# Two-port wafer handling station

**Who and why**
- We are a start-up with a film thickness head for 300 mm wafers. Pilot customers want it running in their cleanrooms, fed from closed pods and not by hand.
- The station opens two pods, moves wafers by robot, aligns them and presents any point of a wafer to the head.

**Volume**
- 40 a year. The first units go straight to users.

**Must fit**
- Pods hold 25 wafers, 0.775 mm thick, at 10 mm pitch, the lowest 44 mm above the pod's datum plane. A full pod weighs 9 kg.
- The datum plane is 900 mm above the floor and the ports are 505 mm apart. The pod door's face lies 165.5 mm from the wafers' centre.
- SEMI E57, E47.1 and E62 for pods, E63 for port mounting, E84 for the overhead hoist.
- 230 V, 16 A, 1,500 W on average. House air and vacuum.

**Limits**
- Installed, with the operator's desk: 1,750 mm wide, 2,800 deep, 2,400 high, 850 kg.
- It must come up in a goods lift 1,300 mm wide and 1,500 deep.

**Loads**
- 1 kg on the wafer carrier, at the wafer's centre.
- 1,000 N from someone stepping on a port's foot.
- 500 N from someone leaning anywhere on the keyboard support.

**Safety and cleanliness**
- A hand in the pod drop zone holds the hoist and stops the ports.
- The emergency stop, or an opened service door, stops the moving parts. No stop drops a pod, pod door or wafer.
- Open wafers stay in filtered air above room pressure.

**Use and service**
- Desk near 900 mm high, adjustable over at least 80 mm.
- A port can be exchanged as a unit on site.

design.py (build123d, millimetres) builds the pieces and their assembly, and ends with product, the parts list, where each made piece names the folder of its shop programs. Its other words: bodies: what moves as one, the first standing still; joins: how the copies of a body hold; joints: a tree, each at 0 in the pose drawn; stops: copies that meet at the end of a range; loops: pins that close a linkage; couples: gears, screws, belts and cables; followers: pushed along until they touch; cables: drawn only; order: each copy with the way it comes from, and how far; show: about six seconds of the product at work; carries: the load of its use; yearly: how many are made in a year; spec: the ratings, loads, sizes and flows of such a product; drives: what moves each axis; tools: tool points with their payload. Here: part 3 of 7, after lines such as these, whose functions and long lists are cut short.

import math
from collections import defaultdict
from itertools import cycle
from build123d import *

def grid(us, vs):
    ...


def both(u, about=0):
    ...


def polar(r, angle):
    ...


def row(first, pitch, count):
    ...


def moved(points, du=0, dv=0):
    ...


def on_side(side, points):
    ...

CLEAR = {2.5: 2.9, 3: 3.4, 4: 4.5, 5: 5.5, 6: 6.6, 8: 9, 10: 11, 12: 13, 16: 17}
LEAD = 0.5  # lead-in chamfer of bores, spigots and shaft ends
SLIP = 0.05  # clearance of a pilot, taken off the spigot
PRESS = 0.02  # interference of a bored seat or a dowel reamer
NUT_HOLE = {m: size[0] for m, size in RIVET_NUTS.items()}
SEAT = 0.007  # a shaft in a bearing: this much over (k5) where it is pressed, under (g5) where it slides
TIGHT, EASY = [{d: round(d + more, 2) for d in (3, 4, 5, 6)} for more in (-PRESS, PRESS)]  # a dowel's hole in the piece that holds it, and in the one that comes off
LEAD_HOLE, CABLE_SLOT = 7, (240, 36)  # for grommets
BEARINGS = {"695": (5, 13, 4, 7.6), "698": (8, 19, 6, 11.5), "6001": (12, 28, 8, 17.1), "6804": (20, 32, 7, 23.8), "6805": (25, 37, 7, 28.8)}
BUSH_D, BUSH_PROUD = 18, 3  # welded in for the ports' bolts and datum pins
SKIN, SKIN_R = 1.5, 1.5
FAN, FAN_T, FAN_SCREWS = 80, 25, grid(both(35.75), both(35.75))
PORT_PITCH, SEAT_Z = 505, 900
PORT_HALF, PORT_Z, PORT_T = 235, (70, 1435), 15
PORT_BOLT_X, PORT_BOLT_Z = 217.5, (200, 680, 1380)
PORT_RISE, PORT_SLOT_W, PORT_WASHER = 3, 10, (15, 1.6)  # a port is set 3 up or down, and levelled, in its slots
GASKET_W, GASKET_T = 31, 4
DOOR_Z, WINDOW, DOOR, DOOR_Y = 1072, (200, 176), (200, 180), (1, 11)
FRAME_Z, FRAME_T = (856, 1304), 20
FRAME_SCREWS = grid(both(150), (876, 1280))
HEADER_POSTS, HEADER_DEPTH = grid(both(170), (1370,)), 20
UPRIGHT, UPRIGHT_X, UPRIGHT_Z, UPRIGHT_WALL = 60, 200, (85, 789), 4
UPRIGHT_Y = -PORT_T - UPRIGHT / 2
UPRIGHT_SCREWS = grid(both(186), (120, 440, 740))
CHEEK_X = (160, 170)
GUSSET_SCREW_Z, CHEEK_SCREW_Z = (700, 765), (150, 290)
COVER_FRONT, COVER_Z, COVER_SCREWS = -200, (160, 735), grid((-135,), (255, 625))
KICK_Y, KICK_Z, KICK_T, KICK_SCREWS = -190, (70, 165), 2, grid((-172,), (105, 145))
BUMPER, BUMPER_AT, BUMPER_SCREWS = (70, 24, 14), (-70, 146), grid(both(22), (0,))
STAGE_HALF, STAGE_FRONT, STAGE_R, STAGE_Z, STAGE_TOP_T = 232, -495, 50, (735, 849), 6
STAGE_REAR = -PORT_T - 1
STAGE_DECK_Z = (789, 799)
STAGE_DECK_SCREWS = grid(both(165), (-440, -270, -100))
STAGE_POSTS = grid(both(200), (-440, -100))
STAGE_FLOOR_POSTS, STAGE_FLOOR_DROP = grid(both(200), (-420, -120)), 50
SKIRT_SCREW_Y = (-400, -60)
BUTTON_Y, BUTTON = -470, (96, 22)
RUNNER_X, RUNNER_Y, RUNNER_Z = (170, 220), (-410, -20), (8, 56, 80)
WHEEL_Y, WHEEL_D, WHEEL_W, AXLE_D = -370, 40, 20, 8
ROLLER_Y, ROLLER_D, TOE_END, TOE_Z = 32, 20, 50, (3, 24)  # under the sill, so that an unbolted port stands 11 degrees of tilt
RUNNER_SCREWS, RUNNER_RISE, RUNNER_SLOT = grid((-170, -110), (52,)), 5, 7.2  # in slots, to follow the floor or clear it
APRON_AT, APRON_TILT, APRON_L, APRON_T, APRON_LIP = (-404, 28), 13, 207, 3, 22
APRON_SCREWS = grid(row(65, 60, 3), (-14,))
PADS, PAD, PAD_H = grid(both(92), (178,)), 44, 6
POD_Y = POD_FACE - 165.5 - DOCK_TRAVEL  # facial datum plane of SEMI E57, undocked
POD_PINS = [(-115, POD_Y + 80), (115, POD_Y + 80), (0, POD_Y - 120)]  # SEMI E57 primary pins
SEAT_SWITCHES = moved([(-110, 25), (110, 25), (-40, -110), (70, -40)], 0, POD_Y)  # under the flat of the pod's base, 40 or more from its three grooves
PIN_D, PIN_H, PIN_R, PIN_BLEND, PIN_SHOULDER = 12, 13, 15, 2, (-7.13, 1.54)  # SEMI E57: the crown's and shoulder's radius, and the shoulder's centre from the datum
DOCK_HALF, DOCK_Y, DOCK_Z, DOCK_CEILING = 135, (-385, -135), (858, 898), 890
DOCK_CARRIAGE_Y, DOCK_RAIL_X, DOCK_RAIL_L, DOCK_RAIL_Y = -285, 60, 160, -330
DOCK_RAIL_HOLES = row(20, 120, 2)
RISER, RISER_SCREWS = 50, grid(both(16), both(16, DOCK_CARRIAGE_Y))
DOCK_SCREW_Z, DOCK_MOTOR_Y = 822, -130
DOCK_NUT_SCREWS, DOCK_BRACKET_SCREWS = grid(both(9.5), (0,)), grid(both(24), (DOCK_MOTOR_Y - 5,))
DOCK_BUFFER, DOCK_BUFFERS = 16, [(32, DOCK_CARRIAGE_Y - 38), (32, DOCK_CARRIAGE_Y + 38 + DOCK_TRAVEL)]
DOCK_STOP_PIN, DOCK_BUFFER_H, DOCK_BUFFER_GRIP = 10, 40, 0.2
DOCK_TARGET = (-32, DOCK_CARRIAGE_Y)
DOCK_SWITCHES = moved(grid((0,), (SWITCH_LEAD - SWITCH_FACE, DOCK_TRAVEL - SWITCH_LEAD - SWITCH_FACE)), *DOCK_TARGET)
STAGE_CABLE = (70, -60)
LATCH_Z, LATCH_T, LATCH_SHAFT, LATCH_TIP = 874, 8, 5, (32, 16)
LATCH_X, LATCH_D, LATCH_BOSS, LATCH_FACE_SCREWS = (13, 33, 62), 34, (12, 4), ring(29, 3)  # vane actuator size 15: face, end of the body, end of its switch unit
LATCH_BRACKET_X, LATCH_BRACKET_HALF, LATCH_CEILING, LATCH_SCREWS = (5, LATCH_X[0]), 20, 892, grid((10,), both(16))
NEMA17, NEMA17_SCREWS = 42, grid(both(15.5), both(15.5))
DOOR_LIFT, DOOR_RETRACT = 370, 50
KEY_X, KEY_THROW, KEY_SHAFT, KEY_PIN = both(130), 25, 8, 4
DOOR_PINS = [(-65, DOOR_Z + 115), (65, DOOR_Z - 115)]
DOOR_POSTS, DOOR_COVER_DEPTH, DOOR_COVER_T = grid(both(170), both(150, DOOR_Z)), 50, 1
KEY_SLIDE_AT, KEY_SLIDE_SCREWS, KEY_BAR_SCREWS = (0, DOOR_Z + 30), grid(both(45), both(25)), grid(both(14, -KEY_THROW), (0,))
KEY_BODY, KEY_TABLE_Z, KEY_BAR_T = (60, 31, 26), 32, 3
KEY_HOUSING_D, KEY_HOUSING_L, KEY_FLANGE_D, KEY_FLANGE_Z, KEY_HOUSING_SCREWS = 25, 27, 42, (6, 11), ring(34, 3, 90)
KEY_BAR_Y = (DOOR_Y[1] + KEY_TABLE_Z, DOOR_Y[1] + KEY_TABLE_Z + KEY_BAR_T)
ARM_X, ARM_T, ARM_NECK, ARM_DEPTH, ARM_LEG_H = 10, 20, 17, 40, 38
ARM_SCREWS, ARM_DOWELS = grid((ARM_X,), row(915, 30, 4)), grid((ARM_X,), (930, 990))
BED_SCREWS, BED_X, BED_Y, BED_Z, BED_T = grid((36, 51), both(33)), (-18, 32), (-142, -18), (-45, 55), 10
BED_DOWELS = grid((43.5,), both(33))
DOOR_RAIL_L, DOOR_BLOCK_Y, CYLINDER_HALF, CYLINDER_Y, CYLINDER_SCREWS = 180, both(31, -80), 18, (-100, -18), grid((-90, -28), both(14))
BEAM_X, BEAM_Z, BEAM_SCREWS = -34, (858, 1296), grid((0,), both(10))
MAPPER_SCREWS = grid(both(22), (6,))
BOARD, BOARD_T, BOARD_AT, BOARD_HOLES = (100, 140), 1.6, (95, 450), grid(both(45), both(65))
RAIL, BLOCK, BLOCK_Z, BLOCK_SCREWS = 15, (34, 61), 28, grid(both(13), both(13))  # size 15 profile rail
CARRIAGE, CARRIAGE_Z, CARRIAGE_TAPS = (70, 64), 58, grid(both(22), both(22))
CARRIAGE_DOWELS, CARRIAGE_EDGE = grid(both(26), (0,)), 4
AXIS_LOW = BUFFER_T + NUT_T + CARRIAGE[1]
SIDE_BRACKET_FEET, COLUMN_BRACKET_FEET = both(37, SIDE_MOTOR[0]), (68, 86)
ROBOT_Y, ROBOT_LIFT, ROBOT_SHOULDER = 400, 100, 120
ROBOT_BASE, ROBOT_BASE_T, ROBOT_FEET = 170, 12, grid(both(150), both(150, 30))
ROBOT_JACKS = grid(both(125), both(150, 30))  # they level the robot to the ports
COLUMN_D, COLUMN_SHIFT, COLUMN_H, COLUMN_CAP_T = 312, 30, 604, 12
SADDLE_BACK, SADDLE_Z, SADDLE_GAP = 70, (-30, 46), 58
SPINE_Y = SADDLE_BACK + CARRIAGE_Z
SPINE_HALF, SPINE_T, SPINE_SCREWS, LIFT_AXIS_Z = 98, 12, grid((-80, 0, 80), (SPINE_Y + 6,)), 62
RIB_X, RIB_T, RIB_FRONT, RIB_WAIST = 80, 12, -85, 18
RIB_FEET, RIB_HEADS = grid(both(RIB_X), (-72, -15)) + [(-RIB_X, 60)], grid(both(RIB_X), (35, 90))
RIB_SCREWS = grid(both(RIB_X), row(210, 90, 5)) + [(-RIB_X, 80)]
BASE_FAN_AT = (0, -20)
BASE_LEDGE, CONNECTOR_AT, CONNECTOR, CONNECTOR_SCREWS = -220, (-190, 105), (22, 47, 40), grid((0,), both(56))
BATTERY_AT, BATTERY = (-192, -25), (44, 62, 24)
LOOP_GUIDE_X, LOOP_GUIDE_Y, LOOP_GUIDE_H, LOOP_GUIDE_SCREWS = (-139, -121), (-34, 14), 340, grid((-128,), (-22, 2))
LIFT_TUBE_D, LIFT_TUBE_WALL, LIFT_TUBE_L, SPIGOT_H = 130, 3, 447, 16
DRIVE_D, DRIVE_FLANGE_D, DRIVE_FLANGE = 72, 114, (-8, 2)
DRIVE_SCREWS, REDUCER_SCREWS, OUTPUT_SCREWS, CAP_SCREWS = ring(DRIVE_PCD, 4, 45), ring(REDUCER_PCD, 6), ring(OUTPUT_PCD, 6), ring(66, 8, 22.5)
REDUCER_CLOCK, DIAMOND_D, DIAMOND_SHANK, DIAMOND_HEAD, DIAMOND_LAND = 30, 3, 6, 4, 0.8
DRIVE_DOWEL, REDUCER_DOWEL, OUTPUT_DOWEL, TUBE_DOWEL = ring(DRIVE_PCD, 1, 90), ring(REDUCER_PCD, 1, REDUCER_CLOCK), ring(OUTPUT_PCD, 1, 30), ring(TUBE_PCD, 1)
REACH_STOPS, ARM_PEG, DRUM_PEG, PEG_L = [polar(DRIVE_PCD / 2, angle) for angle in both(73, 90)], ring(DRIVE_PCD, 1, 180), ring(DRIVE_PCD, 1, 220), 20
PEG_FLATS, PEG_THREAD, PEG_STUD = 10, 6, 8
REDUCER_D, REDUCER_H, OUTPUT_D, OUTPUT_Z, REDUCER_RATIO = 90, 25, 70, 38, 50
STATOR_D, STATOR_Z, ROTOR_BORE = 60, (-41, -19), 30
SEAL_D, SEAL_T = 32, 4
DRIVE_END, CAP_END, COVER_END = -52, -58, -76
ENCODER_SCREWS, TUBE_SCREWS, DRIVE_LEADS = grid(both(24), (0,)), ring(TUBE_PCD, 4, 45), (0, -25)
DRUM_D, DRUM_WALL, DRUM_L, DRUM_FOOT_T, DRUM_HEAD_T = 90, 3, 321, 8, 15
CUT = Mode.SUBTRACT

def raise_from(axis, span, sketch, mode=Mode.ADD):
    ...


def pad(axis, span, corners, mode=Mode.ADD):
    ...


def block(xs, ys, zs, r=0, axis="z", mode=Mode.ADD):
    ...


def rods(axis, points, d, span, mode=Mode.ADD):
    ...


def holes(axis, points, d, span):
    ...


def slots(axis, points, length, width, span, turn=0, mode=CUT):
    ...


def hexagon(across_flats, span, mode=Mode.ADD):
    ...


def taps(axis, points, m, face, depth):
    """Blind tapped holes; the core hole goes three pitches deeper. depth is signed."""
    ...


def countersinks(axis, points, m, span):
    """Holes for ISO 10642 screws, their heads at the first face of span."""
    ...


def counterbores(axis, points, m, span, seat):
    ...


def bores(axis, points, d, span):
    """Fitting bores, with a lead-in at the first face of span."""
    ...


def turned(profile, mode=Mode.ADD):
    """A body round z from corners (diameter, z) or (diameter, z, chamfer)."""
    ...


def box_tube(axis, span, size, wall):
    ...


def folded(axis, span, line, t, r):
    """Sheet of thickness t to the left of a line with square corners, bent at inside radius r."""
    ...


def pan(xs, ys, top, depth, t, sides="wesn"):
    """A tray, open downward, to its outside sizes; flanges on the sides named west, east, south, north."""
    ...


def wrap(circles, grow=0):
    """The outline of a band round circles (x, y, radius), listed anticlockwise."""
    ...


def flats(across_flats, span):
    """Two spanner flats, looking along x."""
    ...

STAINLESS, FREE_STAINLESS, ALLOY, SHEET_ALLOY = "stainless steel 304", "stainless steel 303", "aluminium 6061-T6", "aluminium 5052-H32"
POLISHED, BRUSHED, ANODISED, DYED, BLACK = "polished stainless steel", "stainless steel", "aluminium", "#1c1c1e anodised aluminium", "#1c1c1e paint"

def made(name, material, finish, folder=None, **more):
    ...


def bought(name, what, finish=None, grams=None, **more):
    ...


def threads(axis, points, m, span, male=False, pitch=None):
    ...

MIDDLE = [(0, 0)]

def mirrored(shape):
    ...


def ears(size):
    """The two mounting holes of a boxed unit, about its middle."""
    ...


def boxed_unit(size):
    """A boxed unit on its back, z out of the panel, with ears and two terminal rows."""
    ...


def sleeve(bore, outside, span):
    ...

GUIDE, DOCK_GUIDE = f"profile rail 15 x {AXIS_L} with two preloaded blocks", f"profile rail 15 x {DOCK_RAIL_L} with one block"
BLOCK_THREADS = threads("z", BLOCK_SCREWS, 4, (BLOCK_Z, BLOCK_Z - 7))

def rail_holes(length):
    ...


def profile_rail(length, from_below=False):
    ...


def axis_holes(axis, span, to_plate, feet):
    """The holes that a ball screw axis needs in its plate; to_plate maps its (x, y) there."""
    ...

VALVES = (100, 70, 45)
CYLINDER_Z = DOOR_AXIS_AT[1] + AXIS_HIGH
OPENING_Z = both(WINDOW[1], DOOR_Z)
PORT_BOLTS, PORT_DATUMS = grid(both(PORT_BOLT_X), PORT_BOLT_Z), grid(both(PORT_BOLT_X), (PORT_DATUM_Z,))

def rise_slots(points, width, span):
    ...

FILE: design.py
def make_port_gasket():
    """Shuts the gap between port plate and frame, squeezed by a quarter."""
    x, low, top = PORT_HALF - 1, PORT_Z[0], PORT_Z[1] - 1
    half = [(x - GASKET_W, top - GASKET_W, 3), (x - GASKET_W, low), (x, low), (x, top, 3)]
    with BuildPart() as part:
        pad("y", (0, GASKET_T), half + [(-u, *rest) for u, *rest in reversed(half)])
        holes("y", PORT_BOLTS + PORT_DATUMS, BUSH_D + 4, (0, GASKET_T))
    return part.part


def make_beam_unit():
    """Sensor or reflector. The beam runs up behind the window and finds a wafer that has slid out of its slot, before the door rises."""
    with BuildPart() as part:
        block(both(8), both(18), (0, 12), 2)
        counterbores("z", BEAM_SCREWS, 3, (12, 0), 4)
    return part.part


def make_window_frame():
    front = -PORT_T - FRAME_T
    with BuildPart() as part:
        block(both(PORT_HALF), (front, -PORT_T), FRAME_Z, 3, "y")
        block(both(WINDOW[0]), (front, -PORT_T), OPENING_Z, 10, "y", CUT)
        block(both(WINDOW[0] + 9), (front, front + 3), both(WINDOW[1] + 9, DOOR_Z), 15, "y", CUT)
        taps("y", FRAME_SCREWS, 5, -PORT_T, -12)
    return part.part


def make_header_cover():
    """z points out of the port, y up."""
    with BuildPart() as part:
        pan(both(PORT_HALF), (FRAME_Z[1] + 1, PORT_Z[1]), HEADER_DEPTH + SKIN, HEADER_DEPTH + SKIN - 0.5, SKIN)
        holes("z", HEADER_POSTS, CLEAR[5], (HEADER_DEPTH, HEADER_DEPTH + SKIN))
    return part.part


def make_upright_right():
    half = UPRIGHT / 2
    bolts = grid((PORT_BOLT_X - UPRIGHT_X,), PORT_BOLT_Z[:2])
    with BuildPart() as part:
        box_tube("z", UPRIGHT_Z, (UPRIGHT, UPRIGHT), UPRIGHT_WALL)
        rise_slots(bolts, PORT_SLOT_W, (0, half))
        holes("y", moved(bolts, -0.5), PORT_WASHER[0] + 1, (-half, 0))
        holes("y", [(x - UPRIGHT_X, z) for x, z in UPRIGHT_SCREWS if x > 0], NUT_HOLE[5], (0, half))
        holes("x", grid((0,), GUSSET_SCREW_Z + CHEEK_SCREW_Z), NUT_HOLE[6], (-half, 0))
    return part.part


def make_upright_left():
    return mirrored(make_upright_right())


CHEEK_T = CHEEK_X[1] - CHEEK_X[0]
CHEEK_SPAN = both(CHEEK_T / 2)


def side_plate_holes(screw_z, cover_screw):
    """Countersunk from both faces, so that one piece serves left and right."""
    for span in (CHEEK_SPAN, CHEEK_SPAN[::-1]):
        countersinks("x", grid((UPRIGHT_Y,), screw_z), 6, span)
    holes("x", [cover_screw], 5, CHEEK_SPAN)


def make_stage_gusset():
    top = STAGE_DECK_Z[0]
    with BuildPart() as part:
        pad("x", CHEEK_SPAN, [(STAGE_REAR, 675), (-95, 675, 20), (-122, 612, 10), (-148, 612, 10), (-195, 742, 20), (-470, 762, 5), (-470, top), (STAGE_REAR, top)])
        side_plate_holes(GUSSET_SCREW_Z, COVER_SCREWS[1])
        taps("z", [(0, y) for x, y in STAGE_DECK_SCREWS if x > 0], 5, top, -12)
    return part.part


def make_base_cheek():
    front = COVER_FRONT + 4
    with BuildPart() as part:
        pad("x", CHEEK_SPAN, [(STAGE_REAR, 36, 3), (front, 36, 5), (front, 215, 10), (-125, 320, 10), (STAGE_REAR, 320, 3)])
        side_plate_holes(CHEEK_SCREW_Z, COVER_SCREWS[0])
        slots("x", RUNNER_SCREWS, RUNNER_SLOT + 2 * RUNNER_RISE, RUNNER_SLOT, CHEEK_SPAN, 90)
        holes("x", KICK_SCREWS, 4, CHEEK_SPAN)
    return part.part


def make_lower_cover():
    x, back = CHEEK_X[1] + SKIN, -PORT_T - UPRIGHT - 1
    with BuildPart() as part:
        folded("z", COVER_Z, [(-x, back), (-x, COVER_FRONT), (x, COVER_FRONT), (x, back)], SKIN, SKIN_R)
        holes("x", COVER_SCREWS, CLEAR[5], both(x))
    return part.part


def make_kick_plate():
    x = CHEEK_X[0]
    with BuildPart() as part:
        folded("z", KICK_Z, [(-x, KICK_Y + 30), (-x, KICK_Y), (x, KICK_Y), (x, KICK_Y + 30)], KICK_T, KICK_T)
        holes("x", KICK_SCREWS, CLEAR[4], both(x))
        holes("y", moved(BUMPER_SCREWS, *BUMPER_AT), CLEAR[4], (KICK_Y, KICK_Y + KICK_T))
    return part.part


def make_bumper():
    w, h, t = BUMPER
    with BuildPart() as part:
        block(both(w / 2), both(h / 2), (0, t), 3)
        chamfer(part.edges().group_by(Axis.Z)[-1], 2)
        holes("z", BUMPER_SCREWS, 4, (0, 10))
    return part.part


APRON_PLACE = Pos(0, *APRON_AT) * Rot(X=APRON_TILT)
RUNNER_MID = sum(RUNNER_X) / 2
AXLES = [(WHEEL_Y, WHEEL_D / 2), (ROLLER_Y, ROLLER_D / 2)]


def make_runner_right():
    (front, rear), (low, nose, top), (sole, toe) = RUNNER_Y, RUNNER_Z, TOE_Z
    apron_screws = [tuple((APRON_PLACE * Pos(0, *p)).position)[1:] for p in APRON_SCREWS]
    pocket = both(WHEEL_W / 2 + 0.5, RUNNER_MID)
    with BuildPart() as part:
        pad("x", RUNNER_X, [(front, low, 4), (rear - 20, low, 20), (rear, sole, 20), (TOE_END, sole, 2), (TOE_END, toe, 2), (rear, toe, 8.5), (rear, top, 6),
                            (-215, top, 60), (front, nose - 4, 14)])
        block(pocket, both(WHEEL_D / 2 + 8, WHEEL_Y), (low, WHEEL_D + 3), 6.5, mode=CUT)
        block(pocket, both(ROLLER_D / 2 + 4.5, ROLLER_Y), (sole, ROLLER_D + 1), 6.5, mode=CUT)
        block(pocket, (-310, -200), (low, WHEEL_D + 3), 6.5, mode=CUT)
        holes("x", AXLES, AXLE_D - PRESS, RUNNER_X)
        taps("x", RUNNER_SCREWS, 6, RUNNER_X[0], 14)
        taps("x", apron_screws, 5, RUNNER_X[0], 10)
    return part.part


def make_runner_left():
    return mirrored(make_runner_right())


def make_apron():
    with BuildPart() as part:
        pan(both(RUNNER_X[0]), (0, APRON_L), 0, APRON_LIP, APRON_T)
        holes("x", APRON_SCREWS, CLEAR[5], both(RUNNER_X[0]))
        holes("z", PADS, CLEAR[5], (-APRON_T, 0))
    return part.part


def make_tread_pad():
    with BuildPart() as part:
        block(both(PAD / 2), both(PAD / 2), (0, PAD_H), 3)
        holes("z", MIDDLE, 5, (0, PAD_H))
    return part.part


def make_wheel(d):
    with BuildPart() as part:
        turned([(8.1, -WHEEL_W / 2), (d, -WHEEL_W / 2, 1.5), (d, WHEEL_W / 2, 1.5), (8.1, WHEEL_W / 2)])
    return part.part


def make_port_board():
    with BuildPart() as part:
        block(both(BOARD[0] / 2), both(BOARD[1] / 2), (0, BOARD_T))
        holes("z", BOARD_HOLES, 3.2, (0, BOARD_T))
    return part.part


def make_valve_block():
    return boxed_unit(VALVES)


# ======================================================================================
# Dock stage
# ======================================================================================
made("Dock plate", ALLOY, DYED)
made("Dock carriage", ALLOY, DYED)
made("Dock motor bracket", ALLOY, ANODISED)
made("Latch bracket", ALLOY, ANODISED)
POD_PIN_STUD = threads("z", MIDDLE, 6, (-2, -9), True)
made("Pod pin", FREE_STAINLESS, BRUSHED, threads=POD_PIN_STUD)
made("Pod latch", STAINLESS, BRUSHED)
bought("Dock rail", DOCK_GUIDE, "steel", 230)
bought("Dock block", DOCK_GUIDE, "steel", 180, threads=BLOCK_THREADS)
DOCK_DRIVE = "NEMA 17 stepper 24 V 1.5 A 0.4 N m with lead screw Tr8 x 4 and nut"
STEPPER_THREADS = threads("z", NEMA17_SCREWS, 3, (0, -6))
bought("Dock motor", DOCK_DRIVE, "black paint", 250, threads=STEPPER_THREADS)
bought("Dock screw", DOCK_DRIVE, "steel", 130)
bought("Dock nut", DOCK_DRIVE, "brass", 18)
bought("Dock buffer", f"polyurethane buffer sleeve {DOCK_BUFFER} x {DOCK_BUFFER_H} for a pin of {DOCK_STOP_PIN}, 90 Shore A", "black rubber", 6)
bought("Seat switch", "plunger switch M8 x 1.25, 24 V", "stainless steel", 10, threads=threads("z", MIDDLE, 8, (0, 8), True))
LATCH_DRIVE = "rotary actuator size 15, double vane, body 34, with reed switches, 90 degrees, 0.65 N m at 5 bar"
bought("Latch actuator", LATCH_DRIVE, ANODISED, 80, threads=threads("x", LATCH_FACE_SCREWS, 3, (LATCH_X[0], LATCH_X[0] + 10)))
bought("Latch shaft", LATCH_DRIVE, "steel", 18)
DOCK_SLOT = (both(RISER / 2 + 3), (DOCK_CARRIAGE_Y - RISER / 2 - 3, -150))
DOCK_BLOCK_TOP = STAGE_DECK_Z[1] + BLOCK_Z
DOCK_BOLTS = [p for x in both(DOCK_RAIL_X) for p in moved(BLOCK_SCREWS, x, DOCK_CARRIAGE_Y)]
DOCK_RAIL_SCREWS = grid(both(DOCK_RAIL_X), [DOCK_RAIL_Y + y for y in DOCK_RAIL_HOLES])
DOCK_CARRIAGE_FRONT = DOCK_CARRIAGE_Y - 30


def stage_outline(inset):
    x, front, r = STAGE_HALF - inset, STAGE_FRONT + inset, STAGE_R - inset
    return [(-x, STAGE_REAR), (-x, front, r), (x, front, r), (x, STAGE_REAR)]


def make_stage_deck():
    middle = sum(STAGE_DECK_Z) / 2
    with BuildPart() as part:
        pad("z", STAGE_DECK_Z, stage_outline(SKIN))
        block(both(135), (-460, -360), STAGE_DECK_Z, 20, mode=CUT)
        for x in both(115):
            block(both(28, x), (-330, -120), STAGE_DECK_Z, 20, mode=CUT)
        holes("z", [STAGE_CABLE], 36, STAGE_DECK_Z)
        holes("z", STAGE_DECK_SCREWS + DOCK_BRACKET_SCREWS, CLEAR[5], STAGE_DECK_Z)
        holes("z", STAGE_POSTS + STAGE_FLOOR_POSTS, 5, STAGE_DECK_Z)
        holes("z", DOCK_BUFFERS, DOCK_STOP_PIN - PRESS, STAGE_DECK_Z)
        holes("z", DOCK_RAIL_SCREWS, 4, STAGE_DECK_Z)
        holes("z", DOCK_SWITCHES, 3, STAGE_DECK_Z)
        for side in (-1, 1):
            taps("x", grid(SKIRT_SCREW_Y, (middle,)), 4, side * (STAGE_HALF - SKIN), -side * 10)
    return part.part


def make_stage_skirt():
    with BuildPart() as part:
        folded("z", STAGE_Z, [c[:2] for c in stage_outline(0)], SKIN, STAGE_R - SKIN)
        holes("x", grid(SKIRT_SCREW_Y, (sum(STAGE_DECK_Z) / 2,)), CLEAR[4], both(STAGE_HALF))
    return part.part


STAGE_FLOOR_Z = (STAGE_DECK_Z[0] - STAGE_FLOOR_DROP - SKIN, STAGE_DECK_Z[0] - STAGE_FLOOR_DROP)


def make_stage_floor():
    """Shuts the stage from below, between the skirt, the lower cover and the uprights."""
    back, inner, mouth = -PORT_T - UPRIGHT - 1, CHEEK_X[1] + 1, COVER_FRONT + 2
    left, *front, right = stage_outline(SKIN + 0.5)
    with BuildPart() as part:
        pad("z", STAGE_FLOOR_Z, [(left[0], back), *front, (right[0], back), (inner, back), (inner, mouth, 2), (-inner, mouth, 2), (-inner, back)])
        holes("z", STAGE_FLOOR_POSTS, CLEAR[5], STAGE_FLOOR_Z)
    return part.part


STAGE_TOP_Z = (STAGE_Z[1], STAGE_Z[1] + STAGE_TOP_T)


def make_stage_top():
    with BuildPart() as part:
        pad("z", STAGE_TOP_Z, stage_outline(0))
        block(*DOCK_SLOT, STAGE_TOP_Z, 4, mode=CUT)
        holes("z", [(0, BUTTON_Y)], LEAD_HOLE, STAGE_TOP_Z)
        countersinks("z", STAGE_POSTS, 5, STAGE_TOP_Z[::-1])
    return part.part


def make_load_button():
    with BuildPart() as part:
        block(both(BUTTON[0] / 2), both(BUTTON[1] / 2), (0, 2), 4)
    return part.part


def make_dock_rail():
    return profile_rail(DOCK_RAIL_L)


def make_dock_carriage():
    ys, top = both(30, DOCK_CARRIAGE_Y), STAGE_Z[1] - 4
    with BuildPart() as part:
        block(both(80), ys, (DOCK_BLOCK_TOP, top), 3)
        block(both(RISER / 2), both(RISER / 2, DOCK_CARRIAGE_Y), (top, DOCK_CEILING), 5)
        block(both(15), ys, (DOCK_SCREW_Z - 7, DOCK_BLOCK_TOP))
        block(both(5.5), ys, (DOCK_SCREW_Z - 7, DOCK_SCREW_Z + 6), mode=CUT)
        counterbores("z", DOCK_BOLTS, 4, (top, DOCK_BLOCK_TOP), DOCK_BLOCK_TOP + 10)
        taps("z", RISER_SCREWS, 5, DOCK_CEILING, -12)
        taps("z", [DOCK_TARGET], 5, DOCK_BLOCK_TOP, 8)
        taps("y", moved(DOCK_NUT_SCREWS, 0, DOCK_SCREW_Z), 3, ys[0], 9)
    return part.part


def make_dock_motor_bracket():
    ys, low, top = (DOCK_MOTOR_Y - 10, DOCK_MOTOR_Y), STAGE_DECK_Z[1], DOCK_SCREW_Z + 22
    with BuildPart() as part:
        pad("y", ys, [(-32, low), (32, low), (32, top, 5), (-32, top, 5)])
        slots("y", [(0, DOCK_SCREW_Z + 20)], 62.2, 22.2, ys, 90)
        holes("y", moved(NEMA17_SCREWS, 0, DOCK_SCREW_Z), CLEAR[3], ys)
        taps("z", DOCK_BRACKET_SCREWS, 5, low, 12)
    return part.part


def make_stepper(shaft):
    """Flange on z = 0, shaft toward +z, plug on the +x side."""
    with BuildPart() as part:
        block(both(NEMA17 / 2), both(NEMA17 / 2), (-40, 0), 4)
        rods("z", MIDDLE, 22, (0, 2))
        block((NEMA17 / 2, NEMA17 / 2 + 7), both(8), (-39, -29))
        holes("z", MIDDLE, shaft + 0.04, (-10, 2))
        holes("z", MIDDLE, 22.1, (-32.05, -7.95))
        holes("z", NEMA17_SCREWS, 3, (-6, 0))
    return part.part


def make_dock_screw():
    with BuildPart() as part:
        turned([(0, -32), (22, -32), (22, -8), (8, -8), (8, 200, LEAD), (0, 200)])
    return part.part


def make_dock_nut():
    with BuildPart() as part:
        turned([(8.06, -15), (10.2, -15), (10.2, 0), (26, 0), (26, 4), (8.06, 4)])
        holes("z", DOCK_NUT_SCREWS, CLEAR[3], (0, 4))
    return part.part


def make_dock_buffer():
    """Grips a steel pin in the deck, which takes the carriage's thrust from the side."""
    return sleeve(DOCK_STOP_PIN - DOCK_BUFFER_GRIP, DOCK_BUFFER, (0, DOCK_BUFFER_H))


def make_dock_plate():
    def shape(inset):
        x, (front, rear) = DOCK_HALF - inset, DOCK_Y
        return [(-x, front + inset, 55 - inset), (x, front + inset, 55 - inset), (x, rear - inset, 30 - inset), (-x, rear - inset, 30 - inset)]

    top = (DOCK_Z[1], DOCK_CEILING)
    with BuildPart() as part:
        pad("z", DOCK_Z, shape(0))
        chamfer(part.edges().group_by(Axis.Z)[-1], 2)
        pad("z", (DOCK_Z[0], DOCK_CEILING), shape(5), CUT)
        block((LATCH_BRACKET_X[0] - 3, LATCH_X[2] + 3), both(LATCH_BRACKET_HALF + 1, POD_Y), (DOCK_CEILING, LATCH_CEILING), 5.5, mode=CUT)
        holes("z", POD_PINS, 6, top)
        holes("z", SEAT_SWITCHES, 8, top)
        slots("z", [(0, POD_Y + 16)], 60, LATCH_T + 2.4, top, 90)
        countersinks("z", RISER_SCREWS, 5, top)
        countersinks("z", moved(LATCH_SCREWS, 0, POD_Y), 3, top)
    return part.part


def make_pod_pin():
    """SEMI E57 kinematic pin. The flanks of the pod's groove touch its rounded shoulder."""
    datum, r = SEAT_Z - DOCK_Z[1], PIN_D / 2
    with BuildPart() as part:
        with BuildSketch(Plane.XZ) as head:
            Rectangle(r, datum + PIN_H + 1, align=Align.MIN)
            for centre in moved([(0, PIN_H - PIN_R), PIN_SHOULDER], 0, datum):
                with Locations(centre):
                    Circle(PIN_R, mode=Mode.INTERSECT)
            fillet([corner for corner in head.vertices() if corner.X > 1 and corner.Y > datum], PIN_BLEND)
        revolve(axis=Axis.Z)
        turned([(0, -9), (6, -9, 0.8), (6, -2), (4.6, -2), (4.6, 0), (16, 0), (16, datum), (0, datum)])
        flats(13, (0, datum))
    return part.part


def make_seat_switch():
    with BuildPart() as part:
        turned([(0, -16), (8, -16), (8, -3), (12, -3), (12, 0), (8, 0), (8, 8), (4, 8), (4, 13, 1), (0, 13)])
    return part.part


LATCH_BEARING_SEAT = BEARINGS["695"][1] - PRESS / 2  # a light press fit for the thin outer ring


def make_latch_bracket():
    """From the latch's pivot. It centres the actuator by its boss, and its bearing takes the hook's pull off the actuator's own."""
    near, width, top = LATCH_BRACKET_X[0], BEARINGS["695"][2], LATCH_CEILING - LATCH_Z
    with BuildPart() as part:
        block(LATCH_BRACKET_X, both(LATCH_BRACKET_HALF), (-LATCH_D / 2, top))
        holes("x", MIDDLE, LATCH_BOSS[0], LATCH_BRACKET_X)
        bores("x", MIDDLE, LATCH_BEARING_SEAT, (near, near + width))
        countersinks("x", LATCH_FACE_SCREWS, 3, LATCH_BRACKET_X)
        taps("z", LATCH_SCREWS, 3, top, -9)
    return part.part


def make_latch_actuator():
    """From the latch's pivot; its shaft lies along x."""
    (face, back, end), (boss, boss_l) = LATCH_X, LATCH_BOSS
    with BuildPart() as part:
        rods("x", MIDDLE, LATCH_D, (face, back))
        rods("x", MIDDLE, LATCH_D - 1, (back, end))
        rods("x", MIDDLE, boss - SLIP, (face - boss_l + LEAD, face))
        holes("x", MIDDLE, LATCH_SHAFT + 0.04, (face - boss_l, face + 5))
        holes("x", MIDDLE, 16.1, (face + 4.95, back - 4.95))
        holes("x", LATCH_FACE_SCREWS, 3, (face, face + 10))
    return part.part


LATCH_HUB, LATCH_FLAT = 8, 2


def make_latch_shaft():
    (face, back, _), end = LATCH_X, -LATCH_T / 2 - 1
    with BuildPart() as part:
        rods("x", MIDDLE, 16, (face + 5, back - 5))
        rods("x", MIDDLE, LATCH_SHAFT - SEAT, (end, face + 5))
        block((end, LATCH_T / 2), both(4), (-4, -LATCH_FLAT), mode=CUT)
    return part.part


def make_pod_latch():
    """A hook, parked under the dock plate. Swung up into the pod's hold-down pocket, its tip comes down from 8.9 to 6 above the datum."""
    (height, reach), hub, thick = LATCH_TIP, LATCH_HUB, both(LATCH_T / 2)
    with BuildPart() as part:
        pad("x", thick, [(-hub, -hub, 5), (height + 9, -hub, 5), (height + 9, reach - 6, 4), (height + 3, reach, 2), (height, reach, 1), (height, reach - 3, 1),
                         (height + 3, 3, 1.5), (hub + 6, 3, 5), (hub, hub, 5), (-hub, hub, 5)])
        holes("x", MIDDLE, LATCH_SHAFT, thick)
        holes("z", MIDDLE, 3, (-hub, 0))
    return part.part


# ======================================================================================
# Port door
# ======================================================================================
for name in ("Door plate", "Door arm", "Door bed", "Key housing", "Key lever"):
    made(name, ALLOY, ANODISED)
made("Door cover", STAINLESS, BRUSHED)
made("Key bar", STAINLESS, BRUSHED)
made("Door key", FREE_STAINLESS, BRUSHED)
made("Door pin", FREE_STAINLESS, BRUSHED, threads=threads("z", MIDDLE, 6, (-9, -17), True))
bought("Suction cup", "flat suction cup 36, for a stem of 9", "#55585c rubber", 3, material="silicone")
bought("Key pin", "ISO2338 4x16")
bought("Push fitting", "push-in fitting M5 with gasket, for tube 4", "chrome", 4, threads=threads("z", MIDDLE, 5, (0, -4), True))
bought("Door fitting", "push-in fitting for tube 4, female M6 with gasket", "chrome", 8, threads=threads("z", MIDDLE, 6, (0, 8)))

bought("Mapper", "reflective laser wafer mapping sensor 24 V", "black plastic", 70)
DOOR_GUIDE = f"profile rail 15 x {DOOR_RAIL_L}, tapped from below, with two preloaded blocks"
bought("Door rail", DOOR_GUIDE, "steel", 260, threads=threads("z", rail_holes(DOOR_RAIL_L), 5, (0, 8)))
bought("Door block", DOOR_GUIDE, "steel", 180, threads=BLOCK_THREADS)
RETRACT_DRIVE, KEY_DRIVE = "compact air cylinder 20 x 50 with reed switches", "air cylinder with slide table, twin bore 12 x 50, with reed switches"
bought("Retract cylinder", RETRACT_DRIVE, ANODISED, 220)
bought("Retract rods", RETRACT_DRIVE, "steel", 70, threads=threads("y", MIDDLE, 5, (DOOR_Y[1], DOOR_Y[1] - 12)))
bought("Key cylinder", KEY_DRIVE, ANODISED, 330)
bought("Key table", KEY_DRIVE, "steel", 150, threads=threads("z", KEY_BAR_SCREWS, 4, (KEY_TABLE_Z, KEY_TABLE_Z - 7)))
KEY_HOUSING_Y, KEY_BEARING_Z = DOOR_Y[1] - KEY_FLANGE_Z[0], (0, KEY_HOUSING_L - BEARINGS["698"][2])
KEY_SET_Z, KEY_FLAT, KEY_ARM_Z = 5, 3.3, (1, 9)
CUP_T, CUP_SQUEEZED, DOOR_PIN_SHANK = 2, 1.6, 7


def make_door_plate():
    keys = grid(KEY_X, (DOOR_Z,))
    with BuildPart() as part:
        block(both(DOOR[0]), DOOR_Y, both(DOOR[1], DOOR_Z), 10, "y")
        holes("y", keys, 12.5, DOOR_Y)
        bores("y", keys, KEY_HOUSING_D, (DOOR_Y[1], KEY_HOUSING_Y - LEAD))
        taps("y", [(x + u, DOOR_Z - v) for x in KEY_X for u, v in KEY_HOUSING_SCREWS], 3, DOOR_Y[1], -6)
        holes("y", DOOR_PINS, DOOR_PIN_SHANK, DOOR_Y)
        taps("y", DOOR_POSTS + ARM_SCREWS, 5, DOOR_Y[1], -6)
        holes("y", ARM_DOWELS, TIGHT[4], (DOOR_Y[1] - 7, DOOR_Y[1]))
        taps("y", moved(KEY_SLIDE_SCREWS, *KEY_SLIDE_AT), 4, DOOR_Y[1], -6)
        taps("z", MAPPER_SCREWS, 3, DOOR_Z + DOOR[1], -9)
    return part.part


ARM_Y = (DOOR_Y[1], DOOR_Y[1] + ARM_NECK)
ARM_LEG_Z, ARM_HEEL_Y = (CYLINDER_Z + BED_Z[1] + BLOCK_Z, CYLINDER_Z + BED_Z[1] + BLOCK_Z + ARM_LEG_H), DOOR_Y[1] + 20
DOOR_RAIL_Y = BED_Y[0] - DOOR_RETRACT
DOOR_RAIL_SCREWS = moved(rail_holes(DOOR_RAIL_L), ARM_X, DOOR_RAIL_Y)
DOOR_BLOCK_BOLTS = [p for y in DOOR_BLOCK_Y for p in moved(BLOCK_SCREWS, ARM_X, y)]
BED_BOLTS = [(-PORT_T - z, y) for z, y in BED_SCREWS]


def make_door_arm():
    """Its leg carries the rail that runs in the bed's blocks; the cylinder only pushes on its heel."""
    (face, neck), (sole, instep), back = ARM_Y, ARM_LEG_Z, DOOR_Y[1] + ARM_DEPTH
    low, top = CYLINDER_Z - 15, ARM_SCREWS[-1][1] + 13
    with BuildPart() as part:
        pad("x", both(ARM_T / 2, ARM_X), [(DOOR_RAIL_Y, sole, 3), (face, sole, 8), (face, low, 3), (ARM_HEEL_Y, low, 3), (ARM_HEEL_Y, low + 35, 20), (back, sole - 10, 20),
                                          (back, instep + 15, 30), (neck, 880, 40), (neck, top, 3), (face, top), (face, instep, 8), (DOOR_RAIL_Y, instep, 3)])
        holes("y", ARM_SCREWS, CLEAR[5], ARM_Y)
        holes("y", ARM_DOWELS, EASY[4], ARM_Y)
        holes("y", [(ARM_X, CYLINDER_Z)], CLEAR[5], (face, ARM_HEEL_Y))
        holes("z", DOOR_RAIL_SCREWS, CLEAR[5], ARM_LEG_Z)
    return part.part


def make_door_bed():
    """An angle on the lift carriage's side, z from the carriage's middle: blocks on its flange, cylinder on its web."""
    (left, right), (low, top) = BED_X, BED_Z
    web, flange = (left, left + BED_T), (top - BED_T, top)
    with BuildPart() as part:
        block(web, BED_Y, BED_Z)
        block(BED_X, BED_Y, flange)
        holes("x", BED_BOLTS, CLEAR[5], web)
        holes("x", [(-PORT_T - z, y) for z, y in BED_DOWELS], EASY[4], web)
        holes("x", CYLINDER_SCREWS, 4, web)
        holes("z", DOOR_BLOCK_BOLTS, CLEAR[4], flange)
    return part.part


def make_door_rail():
    return profile_rail(DOOR_RAIL_L, True)


def make_door_cover():
    """z points away from the door, y down."""
    ys = both(DOOR[1] - 10)
    with BuildPart() as part:
        pan(both(DOOR[0] - 10), ys, DOOR_COVER_DEPTH + DOOR_COVER_T, DOOR_COVER_DEPTH + 0.5, DOOR_COVER_T)
        block(both(ARM_X + ARM_T / 2 + 4), (ys[1] - 2, ys[1]), (0, ARM_NECK + 13), mode=CUT)
        block(both(8), (ys[0], ys[0] + 2), (0, 26), mode=CUT)
        holes("z", moved(DOOR_POSTS, 0, -DOOR_Z), CLEAR[5], (DOOR_COVER_DEPTH, DOOR_COVER_DEPTH + DOOR_COVER_T))
    return part.part


def make_key_housing():
    """Its two bearings, 21 apart, take the lever's overhang; the key's collar and the lever hold them against the shoulder between."""
    (_, outside, width, _), (low, top), end = BEARINGS["698"], KEY_FLANGE_Z, KEY_HOUSING_L
    seat, spigot = outside - PRESS, KEY_HOUSING_D - SLIP
    with BuildPart() as part:
        turned([(seat, 0, LEAD), (spigot, 0, LEAD), (spigot, low), (KEY_FLANGE_D, low, LEAD), (KEY_FLANGE_D, top, LEAD), (KEY_HOUSING_D, top), (KEY_HOUSING_D, end, LEAD),
                (seat, end, LEAD), (seat, end - width), (16, end - width), (16, width), (seat, width)])
        holes("z", KEY_HOUSING_SCREWS, CLEAR[3], KEY_FLANGE_Z)
    return part.part


def make_door_key():
    """Along z from the front bearing's face; the blade of the T-head lies along y."""
    end = KEY_HOUSING_L + KEY_ARM_Z[1]
    with BuildPart() as part:
        turned([(0, -19), (16, -19, LEAD), (16, -15, LEAD), (6, -15), (6, -7), (11, -7), (11, 0), (KEY_SHAFT - SEAT, 0), (KEY_SHAFT - SEAT, KEY_HOUSING_L - LEAD),
                (KEY_SHAFT - 0.02, KEY_HOUSING_L - LEAD), (KEY_SHAFT - 0.02, end, LEAD), (0, end)])
        flats(6, (-19, -15))
        block((KEY_FLAT, 6), both(6), (KEY_HOUSING_L + KEY_ARM_Z[0], end), mode=CUT)
    return part.part


def make_key_lever():
    """From the rear bearing's back face; the pin's hole lies at 45 degrees."""
    pin = (-KEY_THROW, -KEY_THROW)
    with BuildPart() as part:
        rods("z", MIDDLE, 11, (0, KEY_ARM_Z[0]))
        raise_from("z", KEY_ARM_Z, wrap([(0, 0, 10), (*pin, 6)]))
        holes("z", MIDDLE, KEY_SHAFT, (0, KEY_ARM_Z[1]))
        holes("z", [pin], KEY_PIN - PRESS, KEY_ARM_Z)
        holes("x", [(0, KEY_SET_Z)], 4, (0, 10))
    return part.part


def make_key_bar():
    z = KEY_SLIDE_AT[1]
    pins = grid([x - KEY_THROW for x in KEY_X], (z,))
    with BuildPart() as part:
        block((pins[0][0] - 10, pins[1][0] + 10), KEY_BAR_Y, both(14, z), 5, "y")
        slots("y", pins, 17, KEY_PIN + 0.3, KEY_BAR_Y, 90)
        holes("y", moved(KEY_BAR_SCREWS, *KEY_SLIDE_AT), CLEAR[4], KEY_BAR_Y)
    return part.part


def key_slide(play):
    """The foot of the table, across its travel."""
    half = [(11 + play, 6 - play), (11 + play, 12 + play), (6 + play, 12 + play), (6 + play, KEY_BODY[2] + 1)]
    return half + [(-y, z) for y, z in reversed(half)]


def make_key_cylinder():
    x, y, top = KEY_BODY
    with BuildPart() as part:
        block(both(x), both(y), (0, top), 2)
        pad("x", both(28 + KEY_THROW), key_slide(0.04), CUT)
        counterbores("z", KEY_SLIDE_SCREWS, 4, (top, 0), 7)
    return part.part


def make_key_table():
    xs = both(28, -KEY_THROW)
    with BuildPart() as part:
        pad("x", xs, key_slide(0))
        block(xs, both(20), (KEY_BODY[2] + 0.04, KEY_TABLE_Z))
        holes("z", KEY_BAR_SCREWS, 4, (KEY_TABLE_Z - 7, KEY_TABLE_Z))
    return part.part


def make_door_pin():
    """Hollow, for the cup's vacuum. It seats on the door at z = 0, where its flange squeezes the cup by a fifth; the fitting is its nut."""
    shank, flange = DOOR_PIN_SHANK - 0.02, (CUP_SQUEEZED, CUP_SQUEEZED + 2)
    with BuildPart() as part:
        turned([(2.5, -17), (6, -17, 0.8), (6, -9), (4.6, -9), (4.6, -7), (shank, -7), (shank, 0), (9, 0), (9, flange[0]), (16, flange[0]), (16, flange[1]),
                (9, flange[1]), (9, 13), (6, 16), (2.5, 16)])
        flats(13, flange)
    return part.part


def make_suction_cup():
    with BuildPart() as part:
        turned([(8.7, 0), (24, 0), (36, 4), (36, 5), (33, 5), (22, CUP_T), (8.7, CUP_T)])
    return part.part


def make_push_fitting():
    with BuildPart() as part:
        turned([(2.5, -4), (5, -4), (5, 0), (9.5, 0), (9.5, 12, 1), (4, 12), (4, 3), (2.5, 3)])
    return part.part


def make_door_fitting():
    with BuildPart() as part:
        turned([(6, 0), (10, 0), (10, 20, 1), (4, 20), (4, 11), (2.5, 11), (2.5, 8), (6, 8)])
        hexagon(10, (0, 8))
        holes("z", MIDDLE, 6, (0, 8))
    return part.part


def make_mapper():
    with BuildPart() as part:
        block(both(30), (1.5, 32), (0, 16), 3)
        counterbores("z", MAPPER_SCREWS, 3, (16, 0), 5)
    return part.part


PISTON_Y = (CYLINDER_Y[0] + 10, CYLINDER_Y[0] + 20)


def make_retract_cylinder():
    with BuildPart() as part:
        block(both(CYLINDER_HALF), CYLINDER_Y, both(CYLINDER_HALF), 2, "y")
        holes("y", MIDDLE, 10.06, (PISTON_Y[1], CYLINDER_Y[1]))
        holes("y", MIDDLE, 20.06, (PISTON_Y[0], PISTON_Y[1] + DOOR_RETRACT))
        holes("x", CYLINDER_SCREWS, CLEAR[4], both(CYLINDER_HALF))
    return part.part


def make_retract_rods():
    with BuildPart() as part:
        rods("y", MIDDLE, 10, (PISTON_Y[1], DOOR_Y[1]))
        rods("y", MIDDLE, 20, PISTON_Y)
        holes("y", MIDDLE, 5, (DOOR_Y[1] - 12, DOOR_Y[1]))
    return part.part


# ======================================================================================
# Transfer robot: column. x and y from the turn axis, z from the base plate's top
# ======================================================================================
for name in ("Robot base", "Robot spine", "Column rib left", "Column rib right", "Column cap", "Lift saddle", "Lift tube", "Drum foot", "Drum tube", "Drum head"):
    made(name, ALLOY, ANODISED)
made("Column cover", STAINLESS, BRUSHED)
made("Loop guide", STAINLESS, BRUSHED)
ROBOT_CONNECTOR = "coded modular connector, housing and hood: 16 contacts of 16 A, 36 for signals, one vacuum port"
bought("Robot socket", ROBOT_CONNECTOR, "grey paint", 260)
bought("Robot plug", ROBOT_CONNECTOR, "grey paint", 240)
bought("Encoder battery", "back-up box for the encoders' turn counters, three AA alkaline cells, 4.5 V", "black plastic", 110)
SPINE_SPAN = (SPINE_Y, SPINE_Y + SPINE_T)
COLUMN_MIDDLE = [(0, COLUMN_SHIFT)]
COLUMN_COVER_T, COLUMN_GROOVE, COLUMN_SEAM, COLUMN_NOTCH, COLUMN_NOTCH_H = 1, 2, 0.4, (140, 160), 42
COLUMN_COVER_H = COLUMN_H + 2 * COLUMN_GROOVE - 0.5


def cover_groove(span):
    """The column's cover springs out against this groove's outer wall."""
    with BuildSketch() as sketch:
        with Locations(*COLUMN_MIDDLE):
            Circle(COLUMN_D / 2 + 0.3)
            Circle(COLUMN_D / 2 - 6.2, mode=CUT)
    raise_from("z", span, sketch.sketch, CUT)


def make_robot_base():
    thick = (-ROBOT_BASE_T, 0)
    with BuildPart() as part:
        block((BASE_LEDGE, ROBOT_BASE), both(ROBOT_BASE, COLUMN_SHIFT), thick, 25)
        holes("z", [BASE_FAN_AT], FAN - 4, thick)
        cover_groove((-COLUMN_GROOVE, 0))
        holes("z", ROBOT_FEET, CLEAR[6], thick)
        holes("z", ROBOT_JACKS, 8, thick)
        holes("z", moved(CONNECTOR_SCREWS, *CONNECTOR_AT) + moved(ears(BATTERY), *BATTERY_AT) + LOOP_GUIDE_SCREWS, 4, thick)
        counterbores("z", SPINE_SCREWS + RIB_FEET, 6, thick, -5)
        counterbores("z", moved(FAN_SCREWS, *BASE_FAN_AT), 4, thick, -7)
    return part.part


PLUG_TOP = 100


def make_robot_socket():
    w, half, top = CONNECTOR
    with BuildPart() as part:
        block(both(w), both(half), (0, top), 4)
        block(both(w), both(half + 16), (0, 3), 4)
        block(both(w - 5), both(half - 5), (top - 12, top), 3, mode=CUT)
        holes("z", CONNECTOR_SCREWS, CLEAR[4], (0, 3))
    return part.part


def make_robot_plug():
    w, half, seat = CONNECTOR
    with BuildPart() as part:
        pad("x", both(w), [(-half, seat), (half, seat), (half, seat + 25, 8), (half - 22, PLUG_TOP, 8), (22 - half, PLUG_TOP, 8), (-half, seat + 25, 8)])
        block(both(w - 5.05), both(half - 5.05), (seat - 11, seat), 3)
    return part.part


def make_encoder_battery():
    return boxed_unit(BATTERY)


def make_loop_guide():
    """A channel open downward, x up the column; the lift loop's standing leg is tied into it."""
    web, edge = LOOP_GUIDE_X
    with BuildPart() as part:
        pan((0, LOOP_GUIDE_H), LOOP_GUIDE_Y, edge - web, edge - web, SKIN, "wsn")
        holes("x", [(y, edge - x) for x, y in LOOP_GUIDE_SCREWS], CLEAR[4], (0, SKIN))
        holes("z", grid(row(120, 100, 3), both(15, sum(LOOP_GUIDE_Y) / 2)), CLEAR[5], (edge - web - SKIN, edge - web))
    return part.part


def make_robot_spine():
    with BuildPart() as part:
        block(both(SPINE_HALF), SPINE_SPAN, (0, COLUMN_H))
        axis_holes("y", SPINE_SPAN, lambda x, y: (x, y + LIFT_AXIS_Z), COLUMN_BRACKET_FEET)
        holes("y", RIB_SCREWS, CLEAR[6], SPINE_SPAN)
        taps("z", SPINE_SCREWS, 6, 0, 14)
        taps("z", SPINE_SCREWS, 6, COLUMN_H, -14)
    return part.part


def column_rib(side, corners):
    """Screwed to spine, base and cap, the two ribs make the column a deep channel."""
    pad("x", both(RIB_T / 2, side * RIB_X), [(SPINE_Y, COLUMN_H), (RIB_WAIST, COLUMN_H), *corners])
    taps("z", on_side(side, RIB_FEET), 6, 0, 14)
    taps("z", on_side(side, RIB_HEADS), 6, COLUMN_H, -14)
    taps("y", on_side(side, RIB_SCREWS), 6, SPINE_Y, -15)


def make_column_rib_left():
    """Its toe passes under the lift loop; the leads go through the notch at its heel."""
    toe, heel = 62, 90
    with BuildPart() as part:
        column_rib(-1, [(RIB_WAIST, toe, 10), (RIB_FRONT, toe, 20), (RIB_FRONT, 0), (heel, 0), (heel, COLUMN_NOTCH_H, 7), (SPINE_Y, COLUMN_NOTCH_H)])
    return part.part


def make_column_rib_right():
    """It arches over the lift motor; the hole lets a driver reach the lift tube's screw."""
    arch = 185
    with BuildPart() as part:
        column_rib(1, [(RIB_FRONT, arch, 100), (RIB_FRONT, 0), (0, 0), (0, arch, 20), (SPINE_Y, arch)])
        holes("x", [(0, LIFT_AXIS_Z + AXIS_LOW + ROBOT_LIFT + TUBE_SCREW_Z)], 14, both(RIB_T / 2, RIB_X))
    return part.part


def make_column_cover():
    r = COLUMN_D / 2
    with BuildPart() as part:
        turned([(COLUMN_D - 2 * COLUMN_COVER_T, 0), (COLUMN_D, 0), (COLUMN_D, COLUMN_COVER_H), (COLUMN_D - 2 * COLUMN_COVER_T, COLUMN_COVER_H)])
        pad("z", (0, COLUMN_COVER_H), [(0, 0), *[polar(2 * r, angle) for angle in both(COLUMN_SEAM / 2, 90)]], CUT)
        pad("z", (0, COLUMN_NOTCH_H), [(0, 0), *[polar(2 * r, angle) for angle in COLUMN_NOTCH]], CUT)
    return part.part


def make_column_cap():
    thick = (0, COLUMN_CAP_T)
    with BuildPart() as part:
        rods("z", COLUMN_MIDDLE, COLUMN_D + 6, thick)
        cover_groove((0, COLUMN_GROOVE))
        holes("z", MIDDLE, LIFT_TUBE_D + 5, thick)
        counterbores("z", SPINE_SCREWS + RIB_HEADS, 6, thick[::-1], 5)
    return part.part


SADDLE_TOP = SADDLE_Z[1]
TUBE_FOOT = SADDLE_TOP - SPIGOT_H
TUBE_SCREW_Z = SADDLE_TOP - SPIGOT_H / 2


def make_lift_saddle():
    """z from the carriage's middle. Open at the front, for the driver and the cables."""
    r, low = LIFT_TUBE_D / 2, SADDLE_Z[0]
    with BuildPart() as part:
        rods("z", MIDDLE, LIFT_TUBE_D, (low, TUBE_FOOT))
        block(both(34), (0, SADDLE_BACK), (low, TUBE_FOOT))
        fillet(part.edges().filter_by(Axis.Z).filter_by_position(Axis.Y, 1, SADDLE_BACK - 1), 8.5)
        rods("z", MIDDLE, LIFT_TUBE_D - 2 * LIFT_TUBE_WALL - 0.4, (TUBE_FOOT, SADDLE_TOP))
        holes("z", MIDDLE, DRIVE_D, (low, SADDLE_TOP))
        block(both(SADDLE_GAP / 2), (-r, 0), (low, SADDLE_TOP), mode=CUT)
        counterbores("y", CARRIAGE_TAPS, 6, (0, SADDLE_BACK), SADDLE_BACK - 20)
        holes("y", CARRIAGE_DOWELS, EASY[5], (SADDLE_BACK - 9, SADDLE_BACK))
        taps("z", DRIVE_SCREWS, 5, SADDLE_TOP, -12)
        holes("z", DRIVE_DOWEL, TIGHT[5], (SADDLE_TOP - 9, SADDLE_TOP))
        for side in (-1, 1):
            taps("x", [(0, TUBE_SCREW_Z)], 4, side * (r - LIFT_TUBE_WALL), -side * 10)
    return part.part


def make_lift_tube():
    with BuildPart() as part:
        turned([(LIFT_TUBE_D - 2 * LIFT_TUBE_WALL, 0), (LIFT_TUBE_D, 0), (LIFT_TUBE_D, LIFT_TUBE_L), (LIFT_TUBE_D - 2 * LIFT_TUBE_WALL, LIFT_TUBE_L)])
        holes("x", [(0, SPIGOT_H / 2)], CLEAR[4], both(LIFT_TUBE_D / 2))
    return part.part


DRUM_BORE = DRUM_D - 2 * DRUM_WALL


def make_drum_foot():
    with BuildPart() as part:
        turned([(30, 0, LEAD), (OUTPUT_D, 0), (OUTPUT_D, -2, LEAD), (DRIVE_FLANGE_D, -2, LEAD), (DRIVE_FLANGE_D, DRUM_FOOT_T, LEAD), (DRUM_BORE - 0.4, DRUM_FOOT_T),
                (DRUM_BORE - 0.4, DRUM_FOOT_T + 4, LEAD), (72, DRUM_FOOT_T + 4), (72, 7), (30, 7, LEAD)])
        holes("z", OUTPUT_SCREWS, CLEAR[4], (0, 7))
        holes("z", OUTPUT_DOWEL, TIGHT[4], (0, 7))
        holes("z", DRUM_PEG, PEG_THREAD, (-2, DRUM_FOOT_T))
    return part.part


def make_drum_tube():
    return sleeve(DRUM_BORE, DRUM_D, (0, DRUM_L))


def make_drum_head(stock=0):
    """Its top is faced square to the foot after welding."""
    top = DRUM_HEAD_T + stock
    with BuildPart() as part:
        turned([(DRIVE_D, -4, LEAD), (DRUM_BORE - 0.4, -4, LEAD), (DRUM_BORE - 0.4, 0), (DRIVE_FLANGE_D, 0, LEAD), (DRIVE_FLANGE_D, top, LEAD + stock), (DRIVE_D, top, LEAD + stock)])
        holes("z", DRIVE_SCREWS, 5, (0, top))
        holes("z", DRIVE_DOWEL, TIGHT[5], (0, top))
    return part.part


# ======================================================================================
# Rotary drive, one for the turn and one for the reach. z = 0 is the reducer's seat
# ======================================================================================
for name in ("Drive housing", "Drive end cap", "Encoder cover", "Stop ring"):
    made(name, ALLOY, ANODISED)
made("Rotor shaft", FREE_STAINLESS, BRUSHED)
made("Centre tube", FREE_STAINLESS, BRUSHED)
REDUCER = "strain wave reducer size 20, 50:1, hollow, with crossed-roller output bearing"
bought("Circular spline", REDUCER, "steel", 520)
bought("Flexspline", REDUCER, "steel", 560, threads=threads("z", OUTPUT_SCREWS, 4, (OUTPUT_Z, OUTPUT_Z - 10)))
bought("Wave generator", REDUCER, "steel", 170)
FRAMELESS = "frameless brushless motor 60 x 13, 48 V 120 W, 0.41 N m rated, 1.37 N m peak"
bought("Stator", FRAMELESS, "copper", 170)
bought("Rotor", FRAMELESS, "blackened steel", 50)
ENCODER = "multi-turn absolute ring encoder, 19 bit a turn and a battery-backed count of 65,536 turns, BiSS, 5 V"
bought("Encoder ring", ENCODER, "blackened steel", 22)
bought("Encoder board", ENCODER, "green", 10)
bought("Shaft seal", f"low-friction radial shaft seal 25 x {SEAL_D} x {SEAL_T}, FKM", "black rubber", 3, material="rubber FKM")
WAVE_SPRING_H = 1.5
bought("Wave spring", f"wave spring for a bearing of 37, free height 3, 60 N at {WAVE_SPRING_H}", "steel", 1)
bought("Stop peg", f"steel hexagon stand-off {PEG_FLATS} x {PEG_L}, stud M{PEG_THREAD}", "zinc steel", 15, threads=threads("z", MIDDLE, PEG_THREAD, (0, -PEG_STUD), True))
bought("Diamond pin", f"diamond locating pin {DIAMOND_D}, shank {DIAMOND_SHANK} long, head {DIAMOND_HEAD} long", "steel", 0.5)
SHAFT_D, SHAFT_BORE = BEARINGS["6805"][0], 21
UPPER_BEARING_Z, LOWER_BEARING_Z, ENCODER_Z, COVER_FLOOR = -13, -55, (-63, -59), -68
COVER_BORE, CAP_SPIGOT, ENCODER_BORE = 59, CAP_END - 2, 24
TUBE_FLANGE_T = 5


def make_drive_housing():
    """Both outer rings slide in H7 seats, and the wave spring in the end cap preloads the pair. The seal above them keeps the reducer's grease out of the motor."""
    seat, shoulder, (low, top) = BEARINGS["6805"][1], UPPER_BEARING_Z + BEARINGS["6805"][2], DRIVE_FLANGE
    with BuildPart() as part:
        turned([(SEAL_D, 0, LEAD), (REDUCER_D, 0), (REDUCER_D, top, LEAD), (DRIVE_FLANGE_D, top, LEAD), (DRIVE_FLANGE_D, low, LEAD), (DRIVE_D - SLIP, low),
                (DRIVE_D - SLIP, DRIVE_END, LEAD), (STATOR_D, DRIVE_END, LEAD), (STATOR_D, STATOR_Z[1]), (54, STATOR_Z[1]), (54, UPPER_BEARING_Z - 1),
                (seat, UPPER_BEARING_Z - 1, LEAD), (seat, shoulder), (33, shoulder), (33, -SEAL_T - 1), (29, -SEAL_T - 1), (29, -SEAL_T), (SEAL_D, -SEAL_T)])
        holes("z", DRIVE_SCREWS, CLEAR[5], DRIVE_FLANGE)
        holes("z", DRIVE_DOWEL, EASY[5], DRIVE_FLANGE)
        holes("z", REACH_STOPS, PEG_THREAD, DRIVE_FLANGE)
        holes("z", REDUCER_SCREWS, 3, (low, 0))
        holes("z", REDUCER_DOWEL, TIGHT[3], (low, 0))
        taps("z", CAP_SCREWS, 3, DRIVE_END, 9)
    return part.part


def make_diamond_pin():
    """Clocks a piece that a close pilot centres. Its round shank lies below z = 0; the head is relieved along x, toward the pilot."""
    d, r, neck = DIAMOND_D, DIAMOND_D / 2, DIAMOND_D - 0.2
    with BuildPart() as part:
        turned([(0, -DIAMOND_SHANK), (d, -DIAMOND_SHANK, 0.3), (d, -0.5), (neck, -0.5), (neck, 0), (d, 0), (d, DIAMOND_HEAD, 0.3), (0, DIAMOND_HEAD)])
        for side in (-1, 1):
            land, edge = side * DIAMOND_LAND / 2, r - 0.05
            pad("z", (0, DIAMOND_HEAD), [(land, -edge), (side * d, -edge), (side * d, edge), (land, edge), (side * 0.8 * r, 0)], mode=CUT)
    return part.part


def make_drive_end_cap():
    """One spigot centres it in the housing, the other centres the encoder cover."""
    seat, top, floor, pilot = BEARINGS["6805"][1], DRIVE_END + 4, LOWER_BEARING_Z - WAVE_SPRING_H, COVER_BORE - SLIP
    with BuildPart() as part:
        turned([(30, CAP_END), (42, CAP_END), (42, CAP_SPIGOT), (pilot, CAP_SPIGOT, 0.3), (pilot, CAP_END), (DRIVE_D - 0.5, CAP_END, LEAD), (DRIVE_D - 0.5, DRIVE_END),
                (STATOR_D - SLIP, DRIVE_END), (STATOR_D - SLIP, top, LEAD), (seat, top, LEAD), (seat, floor), (30, floor)])
        holes("z", CAP_SCREWS, CLEAR[3], (CAP_END, DRIVE_END))
        holes("z", [DRIVE_LEADS], LEAD_HOLE, (CAP_SPIGOT, top))
    return part.part


def make_wave_spring():
    """By the room that it fills, without its waves."""
    return sleeve(32, 36.6, (0, WAVE_SPRING_H))
